Hand-over note: key-operated mechanical calculator with a hand crank

The customer supplies collectors, school mathematics departments and teaching museums. He wants a working desk calculator in the manner of an office machine of about 1900, whose counting parts can be watched while it works. Adults will use it, often people who have never seen one.

What it must do
- Set any number from 0 to 99, one press for each digit. The number stays set for repeated turns.
- One crank turn adds it, one turn the other way subtracts it. Show results up to 999.
- Clear the result within one crank turn.
- Count correctly at up to 2.5 turns a second, either way.
- Once counting has begun, a turn can't be taken back, and the set number can't change until the turn is finished.

Handling
- At most 20 N at the crank grip, and at most 10 N to press a key.
- Keys at least 20 mm apart, centre to centre.
- Beginners hit keys: allow for blows of 25 N.

Size and place
- Base no more than 320 x 320 mm. It stands loose on a desk or in a display cabinet and bolts to nothing.
- Overall width with the crank no more than 400 mm. Height no more than 240 mm with the crank turning, because of a cabinet shelf.
- One person carries it: 15 kg at most.
- Dry rooms with ordinary dust. The owner wipes and oils it.

Supply
- 120 a year, in small lots.
- Works cost aim 2,400 euros each, with any special tooling paid off in the first year.
- Machine screws, pins and clips in standard metric sizes, so that owners can replace them.

Processes and suppliers are open.

**Design reasoning**

**1. What the brief loads**

The crank sees 20 N. On a 53 mm arm that is 20 x 53 = 1,060 N mm, and every piece between grip and counting wheels must carry it. Keys see 25 N blows; I work to 30 N. The hardest demand is speed: a wheel that is flicked round at 2.5 crank turns a second must stop on the right digit.

**2. One drum for both digits**

A stepped drum has nine teeth of graded length. A pinion slid along it meets as many teeth as the digit set. It is also good to watch.

- One drum per digit, end to end: the second needs at least 90 mm for nine 10 mm steps. The base grows from 282 to 372 mm; the limit is 320.
- A second drum behind the first: at least 69 mm more, so 351 mm deep.
- A second drum on top: 204 + 69 = 273 mm high; the limit is 240.

So one brass drum, 68.6 mm in diameter and 149 mm long, serves two pinions on two spindles, 38.6 degrees apart round it. The steps are 10 mm and a pinion is 3 mm wide, so it may stand 3.5 mm off its place.

The drum is hobbed with 44 ribs of module 1.5. Nine stand at 34.3 mm radius, the rest at 32.5 mm. The ten-tooth pinions have a tip radius of 9 mm and stand 42 mm from the drum axis, one module further out than running gears. The teeth overlap by 34.3 + 9 - 42 = 1.3 mm. The idle ribs pass with 42 - 9 - 32.5 = 0.5 mm to spare.

**3. Twenty keys in front of the drum**

Ten keys in one column per digit would add six rows of 23.5 mm up the slope, about 130 mm in plan, and take the base to 412 mm. Each digit therefore gets two rows of five. The pitch is 25 mm across and 23.5 mm up a 23 degree deck.

**4. Turning a 9 mm press into 90 mm**

Key 9 must slide its pinion 90 mm, but a key moves only 9.4 mm. Each stem runs down a ramp on a selector and shifts it 0.8 mm per unit. A lever multiplies that by 12.5, which gives the 10 mm step. Each ramp ends in an upright land, so the depth of the press doesn't change the digit.

The levers are aluminium, because a struck key flings them past 9. The acetal fork heads are 19 and 28 mm across to keep hold of the pinions then. By estimate they do so at 30 N.

A latch plate holds the pressed key and frees the previous one. Off home, a lever falls beside the latches and locks them. They are 1.9 mm thick, against 1.21 mm for the selectors, so that a struck key can't bend them out of its way.

**5. Stopping a flung wheel**

At 2.5 turns a second a pinion spins at 2.5 x 44 / 10 = 11 turns a second while it counts. The dials are hollow aluminium and their gears acetal, to keep the train light. A spring leaf centres each digit.

In adding, a land on the home cam follows the last tooth and locks both spindles. In subtracting it comes too early. A stiffer leaf would hold the dials, but every count lifts it, and the grip force has no reserve. Instead an anchor straddles a ten-pointed star on each spindle and must rock at every count. It costs next to nothing at a slow turn and works both ways.

**6. Carrying after counting**

The tens and units count in overlapping parts of the turn, so an immediate carry could meet a moving wheel. A dial passing between 9 and 0 instead slides a hub by 2.4 mm. The hub's finger steps the next dial later, at about 280 degrees of crank for the tens and 300 for the hundreds.

**7. Whole turns, and clearing**

A ratchet with five of its 40 teeth missing turns with the crank. Its pawl can change sides only in that gap, at home. Pressing the top knob and turning backward frees the keys and drags the dials to their zero stops. This needs no second handle.

**8. Frames, case and crank**

The two frames are 15.88 mm aluminium, thick enough for 10 mm bushes and for M5 threads in their edges. Each holds about 0.27 litre, so steel would add 2 x 0.27 x (7.85 - 2.7) = 2.8 kg and take the machine to 15.7 kg.

The case is one bent steel plate with a window 212 mm wide. A clear acrylic pane, 2 mm thick, lies over it on four M4 screws. The plinth is mahogany, with rosewood corner posts and a plywood bottom. The crank has a 46 mm grip; a full-hand grip of 100 mm would make the machine 405 mm wide.

**9. Making 120 a year**

The cost aim rules out moulds. A gear mould at, say, 5,000 euros, spread over 360 dial and carry gears, adds 14 euros to each in the first year. Selectors, spindles, pinions and dials are alike for all digits, which doubles or trebles their lots.

- Case, walls, frames, levers: laser-cut; the case then bent and rolled; holes finished in jigs. Holes stay clear of the sharp bends.
- Pane: acrylic sheet, cut, drilled and bent hot over a wooden former.
- Figures: laser-marked on keys and dials.
- Latches: laser-cut from hardened strip.
- Selectors: hardened strip, bent at four thicknesses; lands and slot milled in one set-up.
- Drum: turned from tube, hobbed, steps milled on a dividing head. A slot keys every set-up.
- Gears and forks: acetal rod, turned, then hobbed or milled.
- Pinions and lock stars: free-cutting steel, broached square, case-hardened.
- Spindles: square C45 bright bar with turned ends.
- Pawl and anchors: 450 HB wear steel, laser-cut and reamed.
- Plinth: sawn, routed, glued, varnished.
- Bought: ISO and DIN screws, pins and clips, sintered bushes, ball plunger, feet.

**10. Order of assembly**

1. Glue up the plinth.
2. Build the keyboard: collars, springs, keys, stems, latches, selectors, guides.
3. Press the hubs into the drum and pin it to the shaft; add washers, dials and home cam.
4. Fit pawl and anchors to the left frame; close both frames on the main shaft and tie rod.
5. Thread the spindles and carry shaft in through the left frame, through their gears, at zero. Pin them and press in the bushes.
6. Add bail, keyboard, levers and release rod; oil; try every key and 999 + 1.
7. Bolt the movement to the plinth; screw the pane to the case; fit case, walls and crank.

**11. Check against the brief**

- Set 0 to 99, show 999: met. The wheels take the positions, but bare keys and ten equal ticks on a dial couldn't be read, so figures are laser-marked on the keys and above the dials' ticks. The ticks are 50 x 3.14 / 10 = 15.7 mm apart on 3 mm of flat band, which takes figures 5 mm high and 2.5 mm wide. The round keys can turn in their collars, so their 6 and 9 are underlined.
- Add, subtract, number stays set: met by the layout.
- Clear in one turn: to be tested, as it relies on friction.
- 2.5 turns a second either way: to be tested; estimated good to 3 in adding and 2.5 in subtracting. That leaves subtracting no reserve: if a dial overruns, the anchors need heavier tails.
- Turn can't be taken back: met, with up to 9 degrees of play. The pawl holds from about 48 degrees; no drum tooth meets a pinion before about 85. The pawl rights itself at about 354, when the turn has already counted: the last carry comes at about 300. The noses that slide the carry hubs back reach 17 degrees ahead, less 3 for a round corner and 5 for play, so they have done it by 360 - 9 = 351. Turning back from 354 is therefore a whole subtracting turn, as from home.
- Number locked in mid-turn: met. The lock lets go only within about 23 degrees of home, and all counting lies between 85 and 300. Latches of 1.21 mm, like the selectors, would miss it for the 7, 8 and 9 keys. Above about 17 N a 9 could bend the locked latch and move the selector. So could an 8, and a 7 at a little over 20 N, as they press nearer the latch's middle. Stiffness grows with the cube of the thickness, so at 1.9 mm the latches hold to about 17 x (1.9 / 1.21)^3 = 66 N, well above the 30 N I work to.
- Grip force 20 N: to be tested. I estimate 18 N for 99 turned slowly and the full 20 N at top speed. If it goes over, lengthen the crank arm; the height allows it.
- Key force 10 N: to be tested. With key springs of 0.45 mm wire, which press back with 2.8 N, the 9 keys would miss it, at an estimated 9.7 to 10.7 N oiled. Springs of 0.4 mm wire press with 2.8 x (0.4 / 0.45)^4 = 1.75 N, about 1 N less, which leaves at most 10.7 - 1 = 9.7 N oiled, more when dry. Measure that, as it is close, and test that every key still comes up. Should a dry 9 pass 10 N, fit softer selector springs, if they still bring the pinions back to 0.
- 25 N blows: to be tested. If a 9 is struck hard in both banks at once, the tens fork may touch the units pinion. Work out that gap before release; if it closes, slim the fork's shank and bevel its head down to it, as the bevel alone has only 0.5 mm left.
- Key spacing 20 mm: met, 23.5 mm at the least.
- Base: met, 282 x 282 mm of 320. Width: met, 351 mm of 400. Height: met, 146 + 53 + 11 = 210 mm of 240, at the top of the grip's circle.
- Standing loose: it won't tip. Lifting the grip's end with 20 N gives 20 x 0.31 = 6.2 N m about the left feet, against 127 x 0.1 = 13 N m from the weight. Sliding isn't shown: order rubber feet and try them on a polished desk.
- Mass 15 kg: met, 12.9 kg.
- Counting parts visible: partly met. Drum and dials show through the window, but the pinions and carry hubs work behind and under them. A window of 206 mm would hide the last 2 mm of the hundreds dial; at 212 mm it reaches 4 mm past it. Would the buyer accept the hidden pinions and hubs, or want a second window with a pane in the back, which would show the pinions? An open window would let in dust, and fingers that the drum can nip: a clear pane closes it, screwed on so that it comes off only for oiling.
- Dust, wiping and oiling: pane and case keep dust off, and the bushes are oil-soaked. Whether oil reaches the spindles with just the pane off isn't shown; try it, or have the owner take off the walls and then the case.
- Standard metric fasteners: met.
- Cost: not costed. Price pieces, assembly and tooling against the 2,400 euros before release. Shared pieces and the absence of moulds serve it.

Other trade-offs: all play lying one way can put a pinion about 1.5 mm off, of the 3.5 allowed. The anchors tick. The clearing knob needs a firm thumb, about 38 N. There is no turn counter and no overflow signal.

To the buyer: the model that follows leaves out the laser-marked figures, and it has no second window. The open tests hold up its release.

design.py (build123d, millimetres) builds the pieces and their assembly, and ends with product, the parts list, where each made piece names the folder of its shop programs. Its other words: bodies: what moves as one, the first standing still; joins: how the copies of a body hold; joints: a tree, each at 0 in the pose drawn; stops: copies that meet at the end of a range; couples: gears, screws, belts and cables; followers: pushed along until they touch; springs: their two ends; order: each copy with the way it comes from, and how far; show: about six seconds of the product at work; pushed: stays until it is moved on; bends: pressed aside as the other moves; yearly: how many are made in a year; spec: the ratings, loads, sizes and flows of such a product. Part 1 of 3:

FILE: design.py
"""Key-set stepped-drum calculator: two banks of ten keys, one drum, three result dials."""
from collections import namedtuple
from math import acos, asin, atan2, cos, degrees, pi, radians, sin, tan

from build123d import *


# Stock and play
PLATE, SHEET, STRIP, SLIDE_T, FRAME_T = 4.76, 1.9, 1.52, 1.21, 15.88
SEAM, PLAY, END_PLAY, CUT_PLAY = 0.5, 0.05, 0.2, 0.3
PRESS = {4: 0.03, 6: 0.03, 8: 0.04, 13: 0.05, 16: 0.05, 56: 0.06}  # interference of turned seats, by diameter
DOWEL_FIT = 0.02  # holes for dowel pins are reamed under size
PITCH = {4: 0.7, 5: 0.8}
SINK = {4: 9, 5: 11.2}  # ISO 10642 heads
STUD = {4: 6, 5: 8}  # length of the threads on turned pieces
CLIP_D, CLIP_T, CLIP_GROOVE = 5, 0.7, 0.8  # DIN 6799 5
POINT, BEVEL = 0.3, 0.5  # a drill's point, in diameters; broken edges
SHAFT_CENTRE, KNOB_CENTRE = 4, 2  # centre holes

# Plinth: square in plan, its top falls toward the back
WIDTH, CORNER_R, POST, BOARD = 270, 8, 12, 20
HALF = WIDTH / 2
FLOOR_GAP, BAND_TOP, BASE_TOP, FRONT_H, BACK_H = 1, 10.5, 17, 63.2, 41
BAND_OUT, BAND_R, OVOLO_OUT, OVOLO_R, QUIRK = 6, 1.5, 5, 4, 1
LEDGE, BOTTOM_T, FOOT_D, FOOT_H = 10, 6, 20, 5  # rebate, plywood bottom and feet
BOLT_AT, BOLT_X, BOLT_L = 80, HALF - BOARD / 2, (70, 55)  # from below
BOLT_Y = (HALF - BOLT_AT, HALF + BOLT_AT)

# Case. On the deck a place is (x, s, w): across, up the slope, and square to it
SLOPE, LEAN, NOSE_Z, TOP_Z = 23, 85, 68, 194
KNEE_S, KNEE_R, HOOD_R, BACK_R, EDGE_R = 149.5, 5, 52, 10, 2
DECK = Plane((0, 0, NOSE_Z), (1, 0, 0), (0, -sin(radians(SLOPE)), cos(radians(SLOPE))))
WINDOW_X, WINDOW_Y = (-92, 120), 194
SILL = 8  # the window keeps clear of the bend below it
PANE_T, PANE_LAP, PANE_FOOT, PANE_SCREW = 2, 11, 4, 14  # the pane's front edge and front screws are this far up from the knee
DECK_SCREW_X, DECK_SCREW_S, OVAL_HEAD = 119.5, (14.5, 41, 117, 138), 9.4
WALL_TIP, LOW_SCREWS, HIGH_SCREWS = 7, [(165, 61), (229, 57)], [(160, 159), (226, 176)]
COVER_R, COVER_DROP, RING_R, SCRIBE = 31, 22, 17, 0.3

# Frames
INNER = HALF - PLATE - FRAME_T
FRAME_WINDOWS, HOOD_GAP, SPACER_L, BACK_SCREW_Z = [(120, 80, 40, 20), (208, 84, 68, 20)], 1.5, 10, 60
FRAME_BACK, FRAME_MID = WIDTH - PLATE - SPACER_L, INNER + FRAME_T / 2
TIE_D, TIE_R, TIE_ANGLE, INDEX_D, INDEX_R, INDEX_ANGLE, INDEX_X = 9.525, 70, 218, 5, 37, 212, -74.8

# Main shaft and drum. Angles round the shaft run from the back over the top
AXIS, SHAFT_D, JOURNAL_D, FLAT = Vector(195, 146), 12, 10, 5.2
MODULE, RIBS, TEETH, RIB_R, DRUM_R = 1.5, 44, 9, 32.5, 34.3  # tips cut back, so that the first tooth misses the pinion's next one
DRUM_X, DRUM_BORE, HUB_SEAT, DRUM_ANGLE = (-50, 99), 53.975, 56, 149
ROOT_R, RIB_ANGLE = MODULE * (RIBS / 2 - 1.25), 360 / RIBS
TRACK, ZERO_X, GAP_L, GAP_W, GAP_RIBS = 10, 92, 7, 4.763, range(-4, TEETH)
SHORT_RIBS = {-6 - k: -10 + 5 * k for k in range(4)}  # idle ribs that begin further in: rib and x
HUB_L, COLLAR_D, PIN_X, PIN_D = 8, 38, 108, 3
DATUM_W, DATUM_L, DATUM_RIB = 3, 5, 24  # slot that times the drum on its hub
PLUNGER_R, PLUNGER_L, BALL_D, BALL_OUT, DIMPLE_D = 14, 12, 3, 0.9, 2.8  # M5 ball plunger that holds the crank at home
BOSS_D, BOSS_FLANGE, BOSS_END = 16, 21, 143.5
BOSS_RELIEF = (10.5, 17)  # bore and depth under the press seat

# Crank: forward adds, at up to 3 turns a second; backward subtracts, at up to 2.5, where the overthrow checks and the comb stop each dial
CRANK_X, CRANK_T, CRANK_R, CRANK_ANGLE = 145.5, 6, 53, 221
CRANK_HUB, CRANK_EYE, CRANK_WAIST = 17, 14, (12, 10)
FERRULE_D, FERRULE_L, GRIP_PIN, GRIP_SEAT, GRIP_L = 13.5, 10, 7, 8, 46

# Register: from the right, each dial is a washer, a boss, a star, a band and a gear's seat wide
DIALS, DIAL_X, DIAL_D, BAND_W, TICK_D, TICK_DEPTH = 3, -59, 50, 5, 1.587, 0.25
WASHER_T, BOSS_W, STAR_W, GEAR_W, GEAR_GAP = 0.91, 1.4, 1.9, 2, 0.4
SEAT_L = GEAR_W + 2 * GEAR_GAP
DIAL_PITCH = WASHER_T + BOSS_W + STAR_W + BAND_W + SEAT_L
RIM, WEB, DIAL_HUB, SEAT_FLATS, SEAT_PRESS = 0.8, 0.8, 18, 14.2, 0.08  # hollow, so that it is light
STAR_R, NOTCH_R, NOTCH_SLOPE, MILL_R = 16.85, 12.5, 35, 2.5
LUG_R, LUG_T, LUG_FACE, LUG_TAIL = 29, 1.5, 13.5, 5  # zero lug: radius, width, height of its face and angle of its tail
DRAG_D, DRAG_L, STACK_GAP = 15, 6.5, 0.6  # seat and fitted length of the friction spring, and the room that it takes up

# Counting spindles, tens then units, three gear teeth apart. A pinion rests with one tooth toward the drum, and stands a module
# further out than running gears would: each drum tooth moves it one count, and the idle ribs pass under it
GEAR_TEETH, BACKLASH, PINION_W, PINION_HUB, PINION_L = 28, 0.1, 3, 10.8, 13
PINION_TEETH, PINION_HOLE = 10, 6.5  # it slides freely on the square
PINION_SHIFT, PINION_THIN, PINION_D = 0.3, 0.3, 18  # shifted against undercut; thinned and topped to pass the first tooth and the idle ribs
CENTRES, SPINDLE_ANGLES = MODULE * GEAR_TEETH, (347, 347 - 3 * 360 / GEAR_TEETH)
SQUARE, SQUARE_R, SQUARE_HOLE, PIVOT_D, BUSH_D, PIVOT_L = 6.35, 0.5, 6.4, 6, 10, 10
SLEEVE_D, SLEEVE_L, SLEEVE_PIN = 13, 8, 2  # hubs of the spindle gears and lock stars

# Home cam. In adding, its land follows the last drum tooth and locks each spindle against overthrow
HOME_D, HOME_W, HOME_HUB, HOME_PIN_X = 54, 4.4, 25, -106
LOCK_R, LOCK_W, LOCK_ARC, LAND_R, LAND_ANGLES = 13.5, 3, 29.45, 29.3, (225, 237)
LEAD_DEPTH, LEAD_ANGLE = 0.35, 5  # a ramp at each end of the land turns back a star that rests up to 5 degrees off
RIM_R, RIM_W, RIM_GAP = (22.4, 25.5), 3, 4.763  # ring and gap for the bail's tongue, which is through before the knob is right down
LOBE_BASE, LOBE_W, KEY_LOCK_T, KEY_LOCK_GAP = 9, 3.5, 3.04, 0.5

# Overthrow checks. An anchor straddles two and a half teeth of each lock star; every count must rock it to and fro, so a flung spindle is checked both ways
CHECK_R, CHECK_ANGLE, CHECK_SWING, SCALLOP_D, SCALLOP_FLOOR = 20, 153, 9, 12.7, 11.5
PALLET_D, PALLET_ANGLE, PALLET_DIP = 4, 45, 0.9  # while one pallet is on a crest, the other stands this deep between two teeth
CHECK_HUB, CHECK_TAIL, TAIL_ANGLE = 11, (7, 34), -60  # the tail's width and length give it its inertia
CHECK_SEAT, CHECK_BOSS = (8, 15), 16  # the stud's seat and its length; the frame round it

# Full-stroke ratchet on the home cam. Its pawl leans with the turn and rights itself only in the gap at home, so a turn can't be taken back
RATCHET_MODULE, RATCHET_TEETH, RATCHET_T, RATCHET_SEAT, RATCHET_PRESS = 1, 40, 2.28, 18.5, 0.04
RATCHET_ANGLE, MISSING_TEETH, RATCHET_FLOOR = SLOPE - 45, 5, 16  # a corner of its square hole passes over the lobe
PAWL_ANGLE, PAWL_R, PAWL_SWING = 140, 33, 36
PAWL_L, PAWL_TIP, PAWL_HUB, PAWL_TAIL, PAWL_EYE, PAWL_T = 15, 3, 12, 11, 2, 3.04
ANCHOR_D, ANCHOR_L, ANCHOR_NECK, ANCHOR_END = 4, 16, (2.8, 1.4), 2.4  # DIN 1469 C

# Tens carry: a dial's peg slides a hub over, whose finger steps the next dial after the drum has done; a washer's nose slides it back
CARRY_ANGLE, CARRY_TURNS = 243, (280, 120)  # where the shaft stands; crank angles of the carry and the borrow
PEG_D, PEG_R, PEG_L, PEG_Z = 2, 34.5, 28, -3.1
RESET_R, RESET_ANGLE, RESET_ROUND = 33.5, 17, 2  # the nose: radius, half its width and its corners
CARRY_TRAVEL, RIDGE_R, RIDGE_Z, TRIP_FLANK = 2.4, 11.6, (-3.9, -4.1), 35
FINGER_R, FINGER_T, FINGER_TIP, FINGER_ROOT, FINGER_BOSS = 28.5, 1.5, 1.2, 3.5, 7.5

# Keys: the front two rows are tens 0 to 9, the back two units 0 to 9
KEY_X = [-73.5 + 25 * k for k in range(5)]
KEY_S = [29 + 23.5 * k for k in range(4)]
KEYS = [(x, s) for s in KEY_S for x in KEY_X]
ROW = KEY_S[1] - KEY_S[0]
BANK_S = (KEY_S[0] + ROW / 2, KEY_S[2] + ROW / 2)
KEY_PLATE, KEY_PLATE_R = (133, 98.5), 4
KEY_MID = (KEY_X[2], (KEY_S[0] + KEY_S[-1]) / 2)
KEY_D, KEY_TOP, KEY_RIM, KEY_FOOT, WAIST_D, DISH_BALL, DISH_DEPTH = 16.5, 21, 4, 1.5, 10.4, 19.05, 2.3
COLLAR_OD, COLLAR_H, CUP_D, CUP_BORE = 15, 4.5, 13, 10.5

# Under the keys
STROKE, LATCHED, CUP_FLOOR, CUP_END = 9.4, 8.6, -15.5, -18.5
STEM_D, STOP_D, TIP_D, CATCH_D, BARB_D, TIP_W = 6, 7.8, 4, 6.2, 7, -34
TOP_PLATE_X, TOP_PLATE_S, WING_S, WING_SCREW_S = (-104, 98), (18, 111), (52, 106), (62, 96)
GUIDE_X, GUIDE_W, GUIDE_FOOT, GUIDE_SCREW, GUIDE_END = (-103, 70), 80, (16.5, 52), (10.5, 4.4), -56
BAR_X, TONGUE_X, TONGUE_W, TAIL_W, NECK_X, NECK_S, SPIGOT = (-84, 39.5), (-105.5, 82), 26, 10, 61, -7.5, (1.9, 3.2)
LATCH_W, LATCH_T, LATCH_B, LATCH_HOLE, TAIL_GAP, RELEASE = -31.8, SHEET, 36, 8.6, 0.3, 3.2  # thick, so that a struck key can't bend a locked latch
SELECTOR_W, SELECTOR_R, RAMP_TOP, RAMP_END, RAMP_DEPTH, STEP = -53.6, 4.85, -34.5, 11.5, 8.3, 0.8
CONE_GAP, RAMP_SLOPE = 0.2, 51  # a locked latch stops a key at its cone, before the tip is down on its ramp
KEY_LEAN, OVERTRAVEL = 0.07, 0.5  # what a stem's tip gives in its play; from digit 9 to the selector's stop
RATIO, SELECTOR_TRAVEL = TRACK / STEP, TEETH * STEP + OVERTRAVEL
LEVER_X, LEVER_W, LINK_ARMS = ZERO_X - TEETH * TRACK / 2, (-64.4, -57.2), (17.5, 12)
LEVER_POST, LEVER_BUSH, POST_SPIGOT, LINK_D, LINK_L, LINK_SLOT = 9.525, 16, 2, 6, 20, (-2.3, 4.9)
FORK_D, FORK_BEVEL = (19, 28), 4  # heads, tens then units: they keep hold of a pinion that is flung past digit 9
FORK_SHANK, FORK_SLOT, FORK_DEPTHS = 10, PINION_W + 0.6, (5.8, 9.5, 12)  # cheeks, floor and foot under the spindle's axis
FORK_PIN_D, FORK_PIN_L, FORK_BORE = 4, 26, (4.1, 22)  # dowel that carries the long fork up to its head; the fork's bore and its depth

# Release button
BUTTON, BUTTON_D, BUTTON_END, BUTTON_FLANGE = Vector(197, 57.5), 13.5, 144, 20
BUTTON_SEAT, RELEASE_D, ARM_SEAT, ARM_B, RELEASE_SPRING = 16, 11, 6, 14, 10  # the rod is stiff enough to keep the arm square

# Clearing knob
KNOB, KNOB_D, KNOB_H, KNOB_NECK, KNOB_STROKE, KNOB_FLOAT = Vector(45, 247), 20.5, 4.5, 12, 5.5, 0.5
# Bail and detent comb
BAIL, BAIL_D, BAIL_PIN, BAIL_Z, BAIL_Y, BAIL_SWING = Vector(219, 183), 4, 20, 174, (225, 253), 11.2
EAR_H, EAR_Y, LUG_Y, BAIL_BACK, BAIL_SEAT = 9, (213, 233), 237, Vector(259, 166), Vector(243, 143)
PRONG_X, PRONG_Z, TONGUE_H, WEDGE_Z, WEDGE_SLOPE, ARM_TIP = (-1.2, 2.5), 160, 3, 155, 22, Vector(253, 156)
LEG_W, LEG_TAPER = (13, 6), (170, 161)  # the tongue's leg: its width at the bend and below, and the heights between which it narrows past the home cam
COMB_T, COMB_R, COMB_Y, LEAF_X, NOSE_X, LEAF_STEP, POINTER_L = 0.91, 3.7, (232, 244), (-1.4, 2.6), 0.6, 208, 15
NOSE_ANGLE = CARRY_ANGLE - 3.5 * 36  # a crest of each star faces the carry shaft

# Coil springs: wire, outside, active coils, free and fitted length
SPRINGS = {
    "Key spring": (0.4, 7.2, 9, 27.5, KEY_FOOT - CUP_FLOOR),
    "Slide spring": (0.3, 5, 15, 43, BAR_X[0] - GUIDE_X[0] - STRIP),
    "Bail spring": (0.8, 7, 24, 56, BAIL_Z - BAIL_SEAT.Y),
    "Button spring": (0.5, 7, 5, 13.5, RELEASE_SPRING),
    "Friction spring": (1, 14.3, 3, 12.7, DRAG_L),
    "Drag spring": (0.3, 2.8, 8, 8.2, SQUARE_HOLE),
    "Pawl spring": (0.35, 4.4, 12, 12, 15),  # hooked in the pawl's eye and on the anchor's neck
}


def polar(r, angle):
    return Vector(r, 0).rotate(Axis.Z, angle)


def tight(d):
    return d + PRESS[d]


def from_deck(s, w):
    """A place on the deck as (y, z)."""
    return Vector(0, NOSE_Z) + Vector(s, w).rotate(Axis.Z, SLOPE)


def to_deck(place):
    return (place - Vector(0, NOSE_Z)).rotate(Axis.Z, -SLOPE)


def plinth_top(y):
    return FRONT_H + (BACK_H - FRONT_H) * (y - BOARD) / (WIDTH - POST - BOARD)


KNEE = from_deck(KNEE_S, 0)
BROW = Vector(KNEE.X + (TOP_Z - KNEE.Y) / tan(radians(LEAN)), TOP_Z)
SPINDLES = [AXIS + polar(CENTRES, a) for a in SPINDLE_ANGLES]
SPINDLE_AT = [to_deck(p) for p in SPINDLES]
CARRY, TIE, PLUNGER = AXIS + polar(CENTRES, CARRY_ANGLE), AXIS + polar(TIE_R, TIE_ANGLE), AXIS + (0, PLUNGER_R)
CHECK_TURNS = [a + 180 + CHECK_ANGLE for a in SPINDLE_ANGLES]
CHECKS = [p + polar(CHECK_R, turn) for p, turn in zip(SPINDLES, CHECK_TURNS)]
PAWL = AXIS + polar(PAWL_R, PAWL_ANGLE)
PAWL_HOOK, ANCHOR_HOOK, ANCHOR = (PAWL + polar(PAWL_TAIL + r, PAWL_ANGLE + 90) for r in (0, SPRINGS["Pawl spring"][-1], SPRINGS["Pawl spring"][-1] + ANCHOR_D / 2))
INDEX_WAY = AXIS + polar(INDEX_R, INDEX_ANGLE) - TIE
# Link pin and fork lie on one line through the pivot, so the ratio is the same at every digit
LEVER_L = [RATIO * arm for arm in LINK_ARMS]
LEVER_TURN = [degrees(asin((ZERO_X - LEVER_X) / length)) for length in LEVER_L]
LEVER_AT = [Vector(LEVER_X, p.X - length * (1 + cos(radians(turn))) / 2) for p, length, turn in zip(SPINDLE_AT, LEVER_L, LEVER_TURN)]
BAND_X = [DIAL_X - k * DIAL_PITCH for k in range(DIALS)]  # right faces: units, tens, hundreds
WASHER_X = [x + STAR_W + BOSS_W for x in BAND_X]
HOME_X = BAND_X[-1] - BAND_W - SEAT_L
DISC_X = (HOME_X - SEAT_L, HOME_X - SEAT_L - HOME_W)
GEAR_X = [x - GEAR_GAP for x in (BAND_X[1] - BAND_W, BAND_X[0] - BAND_W, HOME_X)]  # right faces: tens, units, carry
CARRY_X = [x - GEAR_GAP for x in BAND_X]
CARRY_L = DIAL_PITCH - CLIP_T - CARRY_TRAVEL
SHOULDER = INNER - END_PLAY / 2
RATCHET_X = LOBE_W + RATCHET_T / 2 - SHOULDER  # middle of the ratchet, its pawl and the spring
CUT = Mode.SUBTRACT
UP, DOWN = (0, 0, 1), (0, 0, -1)

# A drilled, reamed or tapped hole: mouth, direction, size, depth, kind and countersink
Bore = namedtuple("Bore", "at along d depth kind sink", defaults=("drill", 0))


def barrel(d, z0, z1, mode=Mode.ADD):
    with Locations((0, 0, (z0 + z1) / 2)):
        Cylinder(d / 2, abs(z1 - z0), mode=mode)


def block(x, y, z, mode=Mode.ADD):
    with Locations((sum(x) / 2, sum(y) / 2, sum(z) / 2)):
        Box(*(abs(b - a) for a, b in (x, y, z)), mode=mode)


def outline(*corners):
    """A face through corners (x, y) or (x, y, radius)."""
    with BuildSketch(mode=Mode.PRIVATE) as sketch:
        with BuildLine():
            Polyline([tuple(c)[:2] for c in corners], close=True)
        make_face()
        for x, y, r in (c for c in corners if isinstance(c, tuple) and len(c) == 3):
            fillet(sketch.vertices().sort_by_distance((x, y, 0))[0], r)
    return sketch.face()


def turned(*corners, mode=Mode.ADD):
    """Revolves corners (radius, z) about z."""
    revolve(Plane.XZ * outline(*corners), Axis.Z, mode=mode)


def folded(t, radius, *corners):
    """The section of a sheet, bent along this middle line with this inside radius."""
    with BuildSketch(mode=Mode.PRIVATE) as sketch:
        with BuildLine():
            FilletPolyline(*corners, radius=radius + t / 2)
        trace(line_width=t)
    return sketch.face()


def point(d, z, length):
    with Locations((0, 0, z + length / 2)):
        Cone(d / 2, 0, length, mode=CUT)


def centre_hole(d, z):
    turned((0, z), (d / 2, z), (0, z - d / 2), mode=CUT)


def drill(holes):
    for h in holes:
        with Locations(Plane(h.at, z_dir=h.along)):
            core, end = (h.d - PITCH[h.d], h.depth + 2 * PITCH[h.d]) if h.kind == "tap" else (h.d, h.depth)
            barrel(h.d, 0, h.depth, CUT)
            barrel(core, 0, end, CUT)
            if h.kind != "ream":
                point(core, end, POINT * core)
            if h.sink:
                point(h.sink, 0, h.sink / 2)


def cross_hole(d, z, angle=90, pin=PIN_D):
    return Bore(polar(d / 2, angle) + (0, 0, z), polar(-1, angle), pin, d)


def square(size, z0, z1, mode=CUT):
    with BuildSketch(mode=Mode.PRIVATE) as section:
        RectangleRounded(size, size, SQUARE_R)
    extrude(Pos(0, 0, z0) * section.face(), z1 - z0, UP, mode=mode)


def trim(plan, z0, z1):
    """Mills away what stands outside the plan between two heights."""
    extrude(Pos(0, 0, z0) * (Face(Wire.make_circle(CENTRES)) - plan), z1 - z0, UP, mode=CUT)


def groove(d, z0, z1):
    trim(Face(Wire.make_circle(d / 2)), z0, z1)


def with_lug(r, tip, angles, *feet):
    """A disc with a lug: its top is an arc between two angles, and its flanks run to the feet, inside the disc."""
    start, end = (polar(tip, a) for a in angles)
    with BuildSketch(mode=Mode.PRIVATE) as plan:
        with BuildLine():
            ThreePointArc(start, polar(tip, sum(angles) / 2), end)
            Polyline(end, *feet[::-1], start)
        make_face()
        Circle(r)
        fillet([plan.vertices().filter_by(lambda v: Vector(v).length < tip - 1).sort_by_distance(p)[0] for p in (start, end)], MILL_R)
    return plan.face()


def spoke(root, length, tip):
    """An arm on +x that tapers to a round end."""
    with BuildSketch(mode=Mode.PRIVATE) as sketch:
        with BuildLine():
            Polyline((length - tip, tip), (0, root), (0, -root), (length - tip, -tip))
            ThreePointArc((length - tip, -tip), (length, 0), (length - tip, tip))
        make_face()
    return sketch.face()


def stud(d, z, way):
    """A thread on a shoulder at z, with its relief and chamfer."""
    r, core, relief, length = d / 2, d / 2 - 0.7 * PITCH[d], 2 * PITCH[d], STUD[d]
    turned(*[(x, z + way * h) for x, h in ((0, 0), (core, 0), (core, relief), (r, relief), (r, length - r + core), (core, length), (0, length))])

def tooth(module, teeth, backlash=0.0, shift=0.0):
    """An involute tooth of 20 degrees on +x."""
    pitch = module * teeth / 2
    base, root, tip = pitch * cos(radians(20)), pitch - (1.25 - shift) * module, pitch + (1 + shift) * module
    width = module * (pi / 2 + 2 * shift * tan(radians(20))) - backlash
    involute = lambda r: tan(a := acos(min(1, base / r))) - a
    flank = lambda r, side: polar(r, side * degrees(width / 2 / pitch + involute(pitch) - involute(r)))
    start = max(base, root - 0.2)
    with BuildSketch(mode=Mode.PRIVATE) as sketch:
        with BuildLine():
            for side in (1, -1):
                ThreePointArc(flank(start, side), flank((start + tip) / 2, side), flank(tip, side))
            ThreePointArc(flank(tip, 1), (tip, 0), flank(tip, -1))
            Polyline(flank(start, 1), flank(root - 0.5, 1), flank(root - 0.5, -1), flank(start, -1))
        make_face()
    return sketch.face()


def gear(module, teeth, backlash=0.0, shift=0.0):
    one = tooth(module, teeth, backlash, shift)
    with BuildSketch(mode=Mode.PRIVATE) as sketch:
        Circle(module * (teeth / 2 - 1.25 + shift))
        with PolarLocations(0, teeth):
            add(one)
    return sketch.face()


def case_section(inset):
    """The case from the side, as (y, z), this far inside its outer face."""
    face = outline(from_deck(-80, 0), (KNEE.X, KNEE.Y, KNEE_R), (BROW.X, BROW.Y, HOOD_R), (WIDTH, TOP_Z, BACK_R), (WIDTH, 0), (0, 0))
    return Face(face.outer_wire().offset_2d(-inset, Kind.INTERSECTION)) if inset else face


def above_plinth(y0, y1):
    foot = min(y1, WIDTH - POST)
    corners = [(y0, FRONT_H), (BOARD, FRONT_H), (foot, plinth_top(foot)), (y1, plinth_top(foot)), (y1, TOP_Z), (y0, TOP_Z)]
    return outline(*dict.fromkeys(corners))

def deck_strip(s0, s1):
    """The layer just under the deck, as (y, z)."""
    return outline(from_deck(s0, -2 * PLATE), from_deck(s1, -2 * PLATE), from_deck(s1, -PLATE), from_deck(s0, -PLATE))


def cover_outline(grow):
    with BuildSketch(mode=Mode.PRIVATE) as sketch:
        with Locations(AXIS - (0, COVER_DROP / 2)):
            SlotCenterToCenter(COVER_DROP, 2 * (COVER_R + grow), rotation=90)
    return sketch.face()


# Plinth
MOULDING_HOLES = [Bore((x, -BOLT_X, FLOOR_GAP), UP, 5.5, BASE_TOP - FLOOR_GAP, sink=SINK[5]) for x in (-BOLT_AT, BOLT_AT)]
END_BOARD_HOLES = [Bore((x, BOARD / 2, BASE_TOP), UP, 2.8, 19) for x in (-BOLT_AT, BOLT_AT)]
SIDE_BOARD_HOLES = [Bore((y, BASE_TOP, BOARD / 2), (0, 1, 0), 5.5, plinth_top(y - 3) - BASE_TOP) for y in BOLT_Y]


def make_moulding():
    with BuildPart() as part:
        for out, z0, z1 in ((BAND_OUT, FLOOR_GAP, BAND_TOP), (OVOLO_OUT, BAND_TOP, BASE_TOP - QUIRK)):
            with BuildSketch(Plane.XY.offset(z0)):
                RectangleRounded(WIDTH + 2 * out, WIDTH + 2 * out, CORNER_R + out)
            extrude(amount=z1 - z0)
        fillet(part.edges().group_by(Axis.Z)[0], BAND_R)
        fillet(part.edges().group_by(Axis.Z)[-1], OVOLO_R)
        extrude(part.faces().sort_by(Axis.Z)[-1], QUIRK)
        inside = HALF - BOARD - LEDGE
        extrude(outline((-inside, -inside), (-WIDTH, -WIDTH), (WIDTH, -WIDTH), (inside, -inside)), BASE_TOP, UP, mode=Mode.INTERSECT)
        block((-HALF, HALF), (BOARD - HALF, 0), (0, FOOT_H + BOTTOM_T), CUT)
        drill(MOULDING_HOLES)
    return part.part


def make_bottom():
    with BuildPart() as part:
        edge = HALF - BOARD - SEAM
        block((-edge, edge), (-edge, edge), (0, BOTTOM_T))
    return part.part


def make_end_board(top):
    with BuildPart() as part:
        block((POST - HALF, HALF - POST), (0, POST), (BASE_TOP, top))
        block((BOARD - HALF, HALF - BOARD), (POST, BOARD), (BASE_TOP, top))  # rebates for the side boards
        drill(END_BOARD_HOLES)
    return part.part


def make_side_board():
    with BuildPart() as part:
        extrude(outline((POST, BASE_TOP), (WIDTH - POST, BASE_TOP), (WIDTH - POST, BACK_H), (BOARD, FRONT_H), (POST, FRONT_H)), BOARD, UP)
        drill(SIDE_BOARD_HOLES)
    return part.part


def make_post(top):
    with BuildPart() as part:
        extrude(outline((0, 0), (POST, 0), (POST, POST, CORNER_R), (0, POST)), top - BASE_TOP, UP)
    return part.part


# Case
CASE_HOLES = [Bore(DECK.from_local_coords((x, s, 0)), -DECK.z_dir, 5.5, PLATE, sink=OVAL_HEAD) for x in (-DECK_SCREW_X, DECK_SCREW_X) for s in DECK_SCREW_S]
CASE_HOLES += [Bore((KNOB.X, KNOB.Y, TOP_Z), DOWN, KNOB_NECK, PLATE, "ream")]
CASE_HOLES += [Bore((x, WIDTH, BACK_SCREW_Z), (0, -1, 0), 5.5, PLATE, sink=SINK[5]) for x in (FRAME_MID, -FRAME_MID)]
PANE_X = (WINDOW_X[0] - PANE_LAP, WINDOW_X[1] + PANE_LAP)
PANE_AT = [  # its screws, on the flats before and behind the hood's bend
    Plane((x, *tuple(p)[:2]), (1, 0, 0), (0, *tuple(polar(1, turn))[:2]))
    for p, turn in ((KNEE + polar(PANE_SCREW, LEAN), LEAN + 90), (Vector(WINDOW_Y + PANE_LAP / 2, TOP_Z), 90))
    for x in (PANE_X[0] + PANE_LAP / 2, PANE_X[1] - PANE_LAP / 2)
]
CASE_HOLES += [Bore(p.origin, -p.z_dir, 4, PLATE, "tap") for p in PANE_AT]


def make_case():
    """One plate, bent and rolled, so that its front edge is square to the deck"""
    sill = KNEE + polar(SILL, LEAN)
    window = outline(sill + polar(10, LEAN + 90), sill + polar(10, LEAN - 90), (WINDOW_Y, sill.Y), (WINDOW_Y, TOP_Z + 1), (KNEE.X - 10, TOP_Z + 1))
    keep = outline(from_deck(0, 10), from_deck(0, -10), (HALF, BACK_H + SEAM), (WIDTH + 1, BACK_H + SEAM), (WIDTH + 1, TOP_Z + 1), (0, TOP_Z + 1))
    with BuildPart() as part:
        with BuildSketch(Plane.YZ):
            add(case_section(0))
            add(case_section(PLATE), mode=CUT)
            add(keep, mode=Mode.INTERSECT)
        extrude(amount=HALF, both=True)
        fillet(part.edges().filter_by(Axis((0, 0, 0), DECK.z_dir)).sort_by(Axis.Y)[:2], CORNER_R)
        fillet(part.edges().sort_by_distance(DECK.from_local_coords((0, 0, 1)))[0], EDGE_R)  # runs on round the corners and along both sides
        extrude(Plane.YZ.offset(WINDOW_X[0]) * window, WINDOW_X[1] - WINDOW_X[0], (1, 0, 0), mode=CUT)
        with BuildSketch(DECK), Locations(KEY_MID):
            RectangleRounded(KEY_PLATE[0] + 2 * SEAM, KEY_PLATE[1] + 2 * SEAM, KEY_PLATE_R + SEAM)
        extrude(amount=-PLATE, mode=CUT)
        drill(CASE_HOLES)
    return part.part


def make_pane():
    """Lies on the case from outside, clear of all that moves"""
    half = PANE_T / 2
    foot = KNEE + polar(PANE_FOOT, LEAN) + polar(half, LEAN + 90)
    brow = BROW + polar(half / cos(radians(LEAN / 2)), 90 + LEAN / 2)
    with BuildPart() as part:
        section = folded(PANE_T, HOOD_R, foot, brow, (WINDOW_Y + PANE_LAP, TOP_Z + half))
        extrude(Plane.YZ.offset(PANE_X[0]) * section, PANE_X[1] - PANE_X[0], (1, 0, 0))
        drill([Bore(p.origin + p.z_dir * PANE_T, -p.z_dir, 4.5, PANE_T) for p in PANE_AT])
    return part.part


def wall_holes(side):
    z, way = (PLATE, DOWN) if side > 0 else (0, UP)
    holes = [Bore((*p, z), way, 5.5, PLATE) for p in LOW_SCREWS] + [Bore((*p, z), way, 5.5, PLATE, sink=OVAL_HEAD) for p in HIGH_SCREWS]
    return holes + [Bore(BUTTON + (0, 0, z), way, BUTTON_SEAT, PLATE, "ream")] * (side > 0)


WALL_SEAM = (AXIS.X + COVER_R + 1, LOW_SCREWS[1][1] + 5, AXIS.Y - COVER_DROP - 10)  # y, from z, to z


def make_wall(side):
    with BuildPart() as part:
        with BuildSketch():
            add(case_section(PLATE + SEAM))
            add(above_plinth(WALL_TIP, WIDTH), mode=Mode.INTERSECT)
        extrude(amount=PLATE)
        if side > 0:
            extrude(cover_outline(SEAM), PLATE, UP, mode=CUT)
            block((WALL_SEAM[0] - SCRIBE / 2, WALL_SEAM[0] + SCRIBE / 2), WALL_SEAM[1:], (PLATE - SCRIBE, PLATE), CUT)
        drill(wall_holes(side))
    return part.part


HOME_MARK = (RING_R + 1, RING_R + 6)


def make_cover():
    with BuildPart() as part:
        extrude(cover_outline(0).translate(-AXIS), PLATE, UP)
        barrel(BOSS_D + 0.3, 0, PLATE, CUT)
        with BuildSketch(Plane.XY.offset(PLATE)):
            Circle(RING_R + SCRIBE / 2)
            Circle(RING_R - SCRIBE / 2, mode=CUT)
        extrude(amount=-SCRIBE, mode=CUT)
        block((-SCRIBE / 2, SCRIBE / 2), HOME_MARK, (PLATE - SCRIBE, PLATE), CUT)
    return part.part


def frame_holes(side):
    """The frame lies as (y, z), with its inner face on z = 0 at the right and on top at the left."""
    at = lambda p, x: Vector(p) + (0, 0, x - INNER if side > 0 else INNER + FRAME_T - x)
    outer, inward, under = INNER + FRAME_T, (0, 0, -side), polar(1, SLOPE - 90)
    reamed = [(AXIS, BOSS_D), (BAIL, BAIL_D - DOWEL_FIT), (BUTTON, BUTTON_D if side > 0 else RELEASE_D)] + [(p, BUSH_D) for p in (*SPINDLES, CARRY)]
    return [
        *[Bore(at(p, outer), inward, d, FRAME_T, "ream") for p, d in reamed],
        *[Bore(at(p, outer), inward, 5, 10, "tap") for p in LOW_SCREWS + HIGH_SCREWS],
        *[Bore(at(PLUNGER, outer), inward, 5, FRAME_T, "tap")] * (side > 0),
        *[Bore(at(PAWL, outer), inward, PIVOT_D, FRAME_T, "ream"), Bore(at(ANCHOR, outer), inward, ANCHOR_D, FRAME_T)] * (side < 0),
        *[Bore(at(p, outer), inward, CHECK_SEAT[0], FRAME_T, "ream") for p in CHECKS] * (side < 0),
        Bore(at(TIE, outer), inward, 5.5, FRAME_T, sink=SINK[5]),
        *[Bore(at(from_deck(s, -PLATE), DECK_SCREW_X), under, 5, 8, "tap") for s in DECK_SCREW_S],
        *[Bore(at(from_deck(s, -2 * PLATE), FRAME_MID), under, 4, 9, "tap") for s in WING_SCREW_S],
        *[Bore(at((y, plinth_top(y + 3)), BOLT_X), (0, 1, 0), 5, 14.5, "tap") for y in BOLT_Y],
        Bore(at((FRAME_BACK, BACK_SCREW_Z), FRAME_MID), (-1, 0, 0), 5, 12, "tap"),
        Bore(at((BAIL_SEAT.X, TOP_Z - PLATE - HOOD_GAP), FRAME_MID), (0, -1, 0), 7.5, TOP_Z - PLATE - HOOD_GAP - BAIL_SEAT.Y),
    ]


def make_frame(side):
    """The case bears along the deck and on a spacer at the back; the bail's lug rests against the top of the notch"""
    top, front, back = BAIL_Z + SHEET, LUG_Y - 2, BAIL_BACK.X - 9
    with BuildPart() as part:
        with BuildSketch():
            add(case_section(PLATE + HOOD_GAP))
            add(deck_strip(0, DECK_SCREW_S[-1] + 6))
            add(above_plinth(WALL_TIP + 1, FRAME_BACK), mode=Mode.INTERSECT)
            add(deck_strip(WING_S[0] - SEAM, WING_S[1] + SEAM), mode=CUT)
            add(outline((WIDTH, top), (front, top, 1), (front, top - 16, 3), (back, top - 16), (back, WEDGE_Z - 10, 3), (WIDTH, WEDGE_Z - 10)), mode=CUT)
            for y, z, w, h in FRAME_WINDOWS:
                with Locations((y, z)):
                    RectangleRounded(w, h, 8, mode=CUT)
            if side < 0:
                with Locations(CHECKS):
                    Circle(CHECK_BOSS / 2)
        extrude(amount=FRAME_T)
        drill(frame_holes(side))
    return part.part


TIE_HOLES = [Bore((0, 0, side * INNER), (0, 0, -side), 5, 12, "tap") for side in (1, -1)]
TIE_HOLES += [Bore((TIE_D / 2, 0, INDEX_X), (-1, 0, 0), 4, TIE_D, "ream")]
TIE_GROOVE = (8, KEY_LOCK_T + 0.1 - INNER, KEY_LOCK_T + 1.2 - INNER)  # DIN 6799 8, beside the key lock


def make_tie_rod():
    with BuildPart() as part:
        barrel(TIE_D, -INNER, INNER)
        groove(*TIE_GROOVE)
        drill(TIE_HOLES)
    return part.part


def make_index():
    """The fitter times the dials by it; they are read at the comb's pointers, two ticks higher."""
    with BuildPart() as part:
        r = INDEX_D / 2
        turned((0, TIE_D / 2), (r, TIE_D / 2), (r, INDEX_WAY.length, r - 0.3), (0, INDEX_WAY.length))
        barrel(tight(4), -4, TIE_D / 2)
    return part.part


# Main shaft, drum and crank: z is the product's x
SHAFT_X, FLAT_X, PIN_ANGLE = (-INNER - 12, CRANK_X + CRANK_T + 2), (-INNER, WASHER_X[0] + 3), CRANK_ANGLE + 90
SHAFT_HOLES = [cross_hole(d, z, PIN_ANGLE - CARRY_ANGLE) for d, z in ((SHAFT_D, HOME_PIN_X), (SHAFT_D, PIN_X), (JOURNAL_D, CRANK_X + CRANK_T / 2))]


def make_main_shaft():
    with BuildPart() as part:
        barrel(JOURNAL_D - PLAY, *SHAFT_X)
        chamfer(part.edges().filter_by(GeomType.CIRCLE), 0.8)
        barrel(SHAFT_D - PLAY, -SHOULDER, SHOULDER)
        block((FLAT, SHAFT_D), (-SHAFT_D, SHAFT_D), FLAT_X, CUT)  # drives the friction washers
        centre_hole(SHAFT_CENTRE, SHAFT_X[1])
        drill(SHAFT_HOLES)
    return part.part


def tooth_end(k):
    """Where rib k stops. Rib 0 is the shortest tooth; the pinion at digit n meets n of them."""
    return ZERO_X - TRACK * (TEETH - k - 0.5)


def step_floor(k, x):
    pair = k - (k + (k in SHORT_RIBS)) % 2 + 0.5
    return Plane(polar(ROOT_R, k * RIB_ANGLE) + (0, 0, x), UP, polar(1, pair * RIB_ANGLE))


def datum_slot():
    with BuildSketch(Plane((0, 0, DRUM_X[1]), UP, polar(1, DATUM_RIB * RIB_ANGLE)), mode=Mode.PRIVATE) as slot:
        SlotOverall(2 * DATUM_L, DATUM_W + PLAY)
    return slot.sketch.face()


def make_drum():
    """The nine teeth stand above the other ribs, which pass under the pinions. The steps are milled in pairs and have the cutter's radius"""
    one = tooth(MODULE, RIBS) & Circle(DRUM_R)
    with BuildPart() as part:
        with BuildSketch(Plane.XY.offset(DRUM_X[0])):
            add(gear(MODULE, RIBS))
            Circle(RIB_R, mode=Mode.INTERSECT)
            Circle(DRUM_BORE / 2, mode=CUT)
        extrude(amount=DRUM_X[1] - DRUM_X[0])
        for k in range(TEETH):
            extrude(Pos(0, 0, DRUM_X[0]) * Rot(0, 0, k * RIB_ANGLE) * one, tooth_end(k) + GAP_L / 2 - DRUM_X[0], UP)
        with BuildSketch(*[step_floor(k, tooth_end(k) + GAP_L / 2) for k in GAP_RIBS]):
            SlotOverall(GAP_L, GAP_W)
        for k, start in SHORT_RIBS.items():
            with BuildSketch(step_floor(k, DRUM_X[0])):
                SlotOverall(2 * (start - DRUM_X[0]), GAP_W)
        extrude(amount=2 * (DRUM_R - ROOT_R), mode=CUT)
        for end in DRUM_X:
            barrel(HUB_SEAT, end - HUB_L, end + HUB_L, CUT)
        extrude(datum_slot(), DRUM_R, mode=CUT)
    return part.part


DATUM_ANGLE, DATUM_Z, DATUM_PIN = DRUM_ANGLE + DATUM_RIB * RIB_ANGLE, DATUM_W / 2 + END_PLAY - DATUM_L, (20.5, 10)  # the dowel's foot and length
RIGHT_HUB_L, LEFT_HUB_L = SHOULDER - DRUM_X[1], DRUM_X[0] - WASHER_X[0] - WASHER_T - STACK_GAP
HUB_HOLES = [cross_hole(COLLAR_D, PIN_X - DRUM_X[1], angle)._replace(depth=COLLAR_D / 2) for angle in (PIN_ANGLE, PIN_ANGLE + 180)]
HUB_HOLES += [Bore(polar(tight(HUB_SEAT) / 2, DATUM_ANGLE) + (0, 0, DATUM_Z), polar(-1, DATUM_ANGLE), DATUM_W - DOWEL_FIT, 8.5, "ream")]
HUB_HOLES += [Bore((0, PLUNGER_R, RIGHT_HUB_L), DOWN, 1.5, 1, sink=DIMPLE_D)]


def make_drum_hub(length, holes=()):
    with BuildPart() as part:
        r, seat, bore = COLLAR_D / 2, tight(HUB_SEAT) / 2, SHAFT_D / 2
        turned((bore, -HUB_L), (seat - 0.5, -HUB_L), (seat, 1 - HUB_L), (seat, 0), (r, 0), (r, length, 1), (bore, length))
        drill(holes)
    return part.part


def make_left_hub():
    with BuildPart() as part:
        add(make_drum_hub(LEFT_HUB_L))
        barrel(DRAG_D, LEFT_HUB_L + STACK_GAP - DRAG_L, LEFT_HUB_L, CUT)
    return part.part


def make_boss():
    with BuildPart() as part:
        barrel(tight(BOSS_D), INNER, BOSS_END)
        barrel(BOSS_FLANGE, HALF, HALF + 1.5)
        fillet(part.edges().filter_by(GeomType.CIRCLE).sort_by(Axis.Z)[-1], 1)
        barrel(JOURNAL_D, INNER, BOSS_END, CUT)
        drill([Bore((0, 0, INNER), UP, *BOSS_RELIEF)])
    return part.part


CRANK_HOLES = [cross_hole(CRANK_HUB, CRANK_T / 2)]
CRANK_BORES = [Bore((0, 0, CRANK_T), DOWN, JOURNAL_D, CRANK_T, "ream"), Bore((CRANK_R, 0, CRANK_T), DOWN, GRIP_SEAT, CRANK_T, "ream")]


def crank_plan():
    a, b = (w / 2 for w in CRANK_WAIST)
    with BuildSketch(mode=Mode.PRIVATE) as plan:
        Circle(CRANK_HUB / 2)
        with Locations((CRANK_R, 0)):
            Circle(CRANK_EYE / 2)
        add(outline((0, -a), (CRANK_R, -b), (CRANK_R, b), (0, a)))
        fillet(plan.vertices().filter_by(lambda v: abs(v.Y) > 1), 20)
    return plan.face()


def make_crank_arm():
    with BuildPart() as part:
        extrude(crank_plan(), CRANK_T, UP)
        chamfer(part.edges().group_by(Axis.Z)[0] + part.edges().group_by(Axis.Z)[-1], BEVEL)
        drill(CRANK_BORES + CRANK_HOLES)
    return part.part


GRIP_END, GRIP_BORE = FERRULE_L + GRIP_L + 2 * END_PLAY, GRIP_PIN + 0.5
GRIP_TAP = Bore((0, 0, GRIP_END), DOWN, 4, 10, "tap")


def make_grip_spindle():
    with BuildPart() as part:
        barrel(FERRULE_D, 0, FERRULE_L)
        barrel(GRIP_PIN, FERRULE_L, GRIP_END)
        barrel(tight(GRIP_SEAT), -CRANK_T, 0)
        chamfer(part.edges().sort_by(Axis.Z)[0], BEVEL)
        drill([GRIP_TAP])
    return part.part


def make_grip():
    with BuildPart() as part:
        bore = GRIP_BORE / 2
        turned((bore, 0), (7.5, 0), (10.5, 4.5, 3.5), (5.5, 14, 13), (13, 35, 22), (6, GRIP_L), (bore, GRIP_L))
    return part.part


# Register: dials and home cam lie as they stand at zero
GEAR_ANGLES = [a + 180 / GEAR_TEETH for a in (SPINDLE_ANGLES[0], CARRY_ANGLE)]  # a gap faces each shaft that they mesh with
PEG_ANGLE = CARRY_ANGLE - 18  # it passes the carry shaft between 9 and 0

PEG_HOLES = [Bore(polar(DIAL_D / 2, PEG_ANGLE) + (0, 0, PEG_Z), polar(-1, PEG_ANGLE), PEG_D - DOWEL_FIT, DIAL_D / 2 - FLAT, "ream")]
TICKS = [polar(DIAL_D / 2 + TICK_D / 2 - TICK_DEPTH, INDEX_ANGLE + 36 * k) for k in range(10)]
HOME_HOLES = [cross_hole(HOME_HUB, HOME_PIN_X, PIN_ANGLE)]


def seat_plan(angle, flats=SEAT_FLATS + SEAT_PRESS):
    return Rot(0, 0, angle) * Face(Wire.make_rect(flats, flats))


def lug_plan():
    """Turned back, its face meets the bail's prong at 0; turned forward, its tail meets it at 9, before any carry."""
    return with_lug(DIAL_D / 2, LUG_R, (LUG_TAIL, degrees(asin(LUG_FACE / LUG_R))), (0, 0), (0, LUG_FACE))


def dial_blank():
    bore, hub, band, end = SHAFT_D / 2, DIAL_HUB / 2, DIAL_D / 2, -BAND_W - SEAT_L
    with BuildPart() as part:
        turned((bore, STAR_W + BOSS_W), (hub, STAR_W + BOSS_W), (hub, STAR_W), (STAR_R, STAR_W), (STAR_R, 0), (LUG_R, 0), (LUG_R, -LUG_T),
               (band, -LUG_T), (band, -BAND_W, BEVEL), (hub, -BAND_W), (hub, end), (bore, end))
    return part.part

def make_dial():
    rise = 7 * tan(radians(NOTCH_SLOPE))
    with BuildPart() as part:
        add(dial_blank())
        with BuildSketch(), PolarLocations(0, 10, NOSE_ANGLE):
            add(outline((NOTCH_R, 0, MILL_R), (NOTCH_R + rise, -7), (NOTCH_R + rise, 7)))
        extrude(amount=STAR_W, mode=CUT)
        trim(lug_plan(), -LUG_T, 0)
        turned((DIAL_HUB / 2, -WEB), (DIAL_D / 2 - RIM, -WEB), (DIAL_D / 2 - RIM, -BAND_W), (DIAL_HUB / 2, -BAND_W), mode=CUT)
        trim(seat_plan(GEAR_ANGLES[0]), -BAND_W - SEAT_L, -BAND_W - GEAR_GAP)
        with Locations(TICKS):
            barrel(TICK_D, -BAND_W, -LUG_T, CUT)
        drill(PEG_HOLES)
    return part.part


def make_trip_peg():
    with BuildPart() as part:
        turned((0, PEG_R - PEG_L), (PEG_D / 2, PEG_R - PEG_L), (PEG_D / 2, PEG_R, PEG_D / 2 - 0.05), (0, PEG_R))
    return part.part


def land_plan():
    start, end, lead = LAND_ANGLES[0] - LEAD_ANGLE, LAND_ANGLES[1] + LEAD_ANGLE, LAND_R - LEAD_DEPTH
    return with_lug(HOME_D / 2, LAND_R, LAND_ANGLES, polar(lead, start), polar(LAND_R - 5, start - 10), polar(LAND_R - 5, end + 10), polar(lead, end))


def lobe_plan():
    """Points square to the deck, at the key lock."""
    with BuildSketch(mode=Mode.PRIVATE) as plan:
        Circle(LOBE_BASE)
        add(outline(polar(LOBE_BASE, SLOPE - 135), (*tuple(polar(HOME_HUB / 2 + 0.2, SLOPE - 90))[:2], 0.5), polar(LOBE_BASE, SLOPE - 45)))
    return plan.face()


def home_cam_blank():
    bore, hub, ring = SHAFT_D / 2, HOME_HUB / 2, DISC_X[1] - RIM_W
    with BuildPart() as part:
        turned((bore, HOME_X), (DIAL_HUB / 2, HOME_X), (DIAL_HUB / 2, DISC_X[0]), (LAND_R, DISC_X[0]), (LAND_R, DISC_X[1]), (RIM_R[1], DISC_X[1]),
               (RIM_R[1], ring), (hub, ring), (hub, -SHOULDER), (bore, -SHOULDER))
    return part.part


def make_home_cam():
    """The bail's tongue passes the ring only at home, and is then held under it for one turn."""
    ring = DISC_X[1] - RIM_W
    with BuildPart() as part:
        add(home_cam_blank())
        trim(seat_plan(GEAR_ANGLES[1]), HOME_X - SEAT_L + GEAR_GAP, HOME_X)
        trim(land_plan(), DISC_X[1], DISC_X[0])
        turned((HOME_HUB / 2, ring), (RIM_R[0], ring), (RIM_R[0], DISC_X[1]), (HOME_HUB / 2, DISC_X[1]), mode=CUT)
        block((HOME_HUB / 2 + 1, LAND_R), (-RIM_GAP / 2, RIM_GAP / 2), (ring, DISC_X[1]), CUT)
        trim(seat_plan(RATCHET_ANGLE, RATCHET_SEAT + RATCHET_PRESS), -SHOULDER, RATCHET_X + RATCHET_T / 2)
        trim(lobe_plan(), -SHOULDER, LOBE_W - SHOULDER)
        drill(HOME_HOLES)
    return part.part


def ratchet_blank():
    r, middle, half = RATCHET_MODULE * (RATCHET_TEETH / 2 + 1), PAWL_ANGLE - RATCHET_ANGLE, 180 * MISSING_TEETH / RATCHET_TEETH
    gap = outline(polar(RATCHET_FLOOR, middle - half), polar(2 * r, middle - half), polar(2 * r, middle + half), polar(RATCHET_FLOOR, middle + half))
    with BuildPart() as part:
        with BuildSketch():
            Circle(r)
            Circle(RATCHET_SEAT / 2 - CUT_PLAY, mode=CUT)
            add(gap, mode=CUT)
        extrude(amount=RATCHET_T)
    return part.part


def make_ratchet():
    with BuildPart() as part:
        add(ratchet_blank())
        trim(gear(RATCHET_MODULE, RATCHET_TEETH), 0, RATCHET_T)
        square(RATCHET_SEAT, 0, RATCHET_T)
    return part.part


PAWL_HOLES = [Bore((0, 0, 0), UP, PIVOT_D, PAWL_T, "ream"), Bore((0, PAWL_TAIL - 1.25 * PAWL_EYE, 0), UP, PAWL_EYE, PAWL_T)]


def make_pawl():
    """Its square end is too long to swing past the teeth: either corner props them against the turn"""
    with BuildPart() as part:
        with BuildSketch():
            Circle(PAWL_HUB / 2)
            add(outline((0, -PAWL_TIP), (0, PAWL_TIP), (-PAWL_L, PAWL_TIP / 2), (-PAWL_L, -PAWL_TIP / 2)))
            add(Rot(0, 0, 90) * spoke(PAWL_HUB / 3, PAWL_TAIL, 1.25 * PAWL_EYE))
        extrude(amount=PAWL_T)
        drill(PAWL_HOLES)
    return part.part


PAWL_CLIP_X = RATCHET_X + (PAWL_T + END_PLAY) / 2


def frame_stud(seat, length, shoulder, clip):
    with BuildPart() as part:
        barrel(tight(seat), -INNER - length, -INNER)
        chamfer(part.edges().sort_by(Axis.Z)[0], BEVEL)
        barrel(LEVER_POST, -INNER, shoulder)
        barrel(PIVOT_D - PLAY, -INNER, clip + 2)
        groove(CLIP_D, clip, clip + CLIP_GROOVE)
    return part.part


def make_pawl_stud():
    return frame_stud(PIVOT_D, PIVOT_L, RATCHET_X - PAWL_T / 2, PAWL_CLIP_X)


def make_friction_washer():
    """Keyed on the shaft's flat. Its nose is wider than its play, so it has slid the carry hub back before the crank is home"""
    with BuildPart() as part:
        with BuildSketch(mode=Mode.PRIVATE) as hole:
            Circle(SHAFT_D / 2 + 0.1)
            split(bisect_by=Plane.YZ.offset(FLAT + 0.1), keep=Keep.BOTTOM)
        with BuildSketch():
            add(with_lug(DIAL_HUB / 2, RESET_R, (-RESET_ANGLE, RESET_ANGLE), (0, -4), (0, 4)))
            fillet(vertices().group_by(Axis.X)[-1], RESET_ROUND)
            add(hole.sketch, mode=CUT)
        extrude(amount=WASHER_T)
    return part.part


def make_gear():
    with BuildPart() as part:
        extrude(gear(MODULE, GEAR_TEETH, BACKLASH), GEAR_W, DOWN)
        square(SEAT_FLATS, -GEAR_W, 0)
    return part.part


# Spindles and carry shaft: z is the product's x, and +x points at the main shaft
SLEEVE_PIN_Z = -(DIAL_PITCH + GEAR_W) / 2  # half way between the two dials' gears, so that both spindles are alike
LOCK_X, LOCK_PIN_Z, PINION_END = (sum(DISC_X) + LOCK_W) / 2, -LOCK_W - SLEEVE_L / 2, PINION_L - PINION_W / 2
GEAR_HOLES, LOCK_HOLES = ([cross_hole(SLEEVE_D, z, pin=SLEEVE_PIN)] for z in (SLEEVE_PIN_Z, LOCK_PIN_Z))
SPINDLE_PINS, CARRY_PIN, DRAG_X = (GEAR_X[1] + SLEEVE_PIN_Z, LOCK_X + LOCK_PIN_Z), GEAR_X[2] + SLEEVE_PIN_Z, [x - (CARRY_L + CARRY_TRAVEL) / 2 for x in CARRY_X[:2]]
SPINDLE_HOLES = [cross_hole(SQUARE, z, pin=SLEEVE_PIN) for z in SPINDLE_PINS]
CARRY_HOLES = [cross_hole(SQUARE, CARRY_PIN, pin=SLEEVE_PIN)] + [cross_hole(SQUARE, z) for z in DRAG_X]


def make_square_shaft(clips, holes):
    with BuildPart() as part:
        barrel(PIVOT_D - PLAY, -INNER - PIVOT_L, INNER + PIVOT_L)
        chamfer(part.edges().filter_by(GeomType.CIRCLE), 0.8)
        square(SQUARE, -SHOULDER, SHOULDER, Mode.ADD)
        for z in clips:
            groove(CLIP_D, z, z + CLIP_GROOVE)
        drill(holes)
    return part.part


def make_spindle():
    return make_square_shaft([ZERO_X + PINION_END], SPINDLE_HOLES)


def make_carry_shaft():
    return make_square_shaft(CARRY_X, CARRY_HOLES)


def make_spindle_gear():
    with BuildPart() as part:
        extrude(gear(MODULE, GEAR_TEETH, BACKLASH), GEAR_W, DOWN)
        barrel(SLEEVE_D, -GEAR_W - SLEEVE_L, 0)
        square(SQUARE_HOLE, -GEAR_W - SLEEVE_L, 0)
        drill(GEAR_HOLES)
    return part.part


def make_pinion():
    with BuildPart() as part:
        with BuildSketch():
            add(gear(MODULE, PINION_TEETH, PINION_THIN, PINION_SHIFT))
            Circle(PINION_D / 2, mode=Mode.INTERSECT)
        extrude(amount=PINION_W / 2, both=True)
        barrel(PINION_HUB, 0, PINION_END)
        square(PINION_HOLE, -PINION_W, PINION_END)
    return part.part


def lock_star_blank():
    with BuildPart() as part:
        end = -LOCK_W - SLEEVE_L
        turned((0, 0), (LOCK_R, 0), (LOCK_R, -LOCK_W), (SLEEVE_D / 2, -LOCK_W, BEVEL), (SLEEVE_D / 2, end), (0, end))
    return part.part


def make_lock_star():
    """A Maltese cross of ten hollows, each with a scallop for the check's pallets"""
    with BuildPart() as part:
        add(lock_star_blank())
        with PolarLocations(CENTRES, 10):
            barrel(2 * LOCK_ARC, -LOCK_W, 0, CUT)
        with PolarLocations(SCALLOP_FLOOR + SCALLOP_D / 2, 10):
            barrel(SCALLOP_D, -LOCK_W, 0, CUT)
        square(SQUARE_HOLE, -LOCK_W - SLEEVE_L, 0)
        drill(LOCK_HOLES)
    return part.part


CHECK_X, CHECK_CLIP_X = LOCK_X - (LOCK_W + PAWL_T) / 2, LOCK_X + (PAWL_T + END_PLAY - LOCK_W) / 2
CHECK_HOLES = [Bore((0, 0, 0), UP, PIVOT_D, PAWL_T, "ream")]
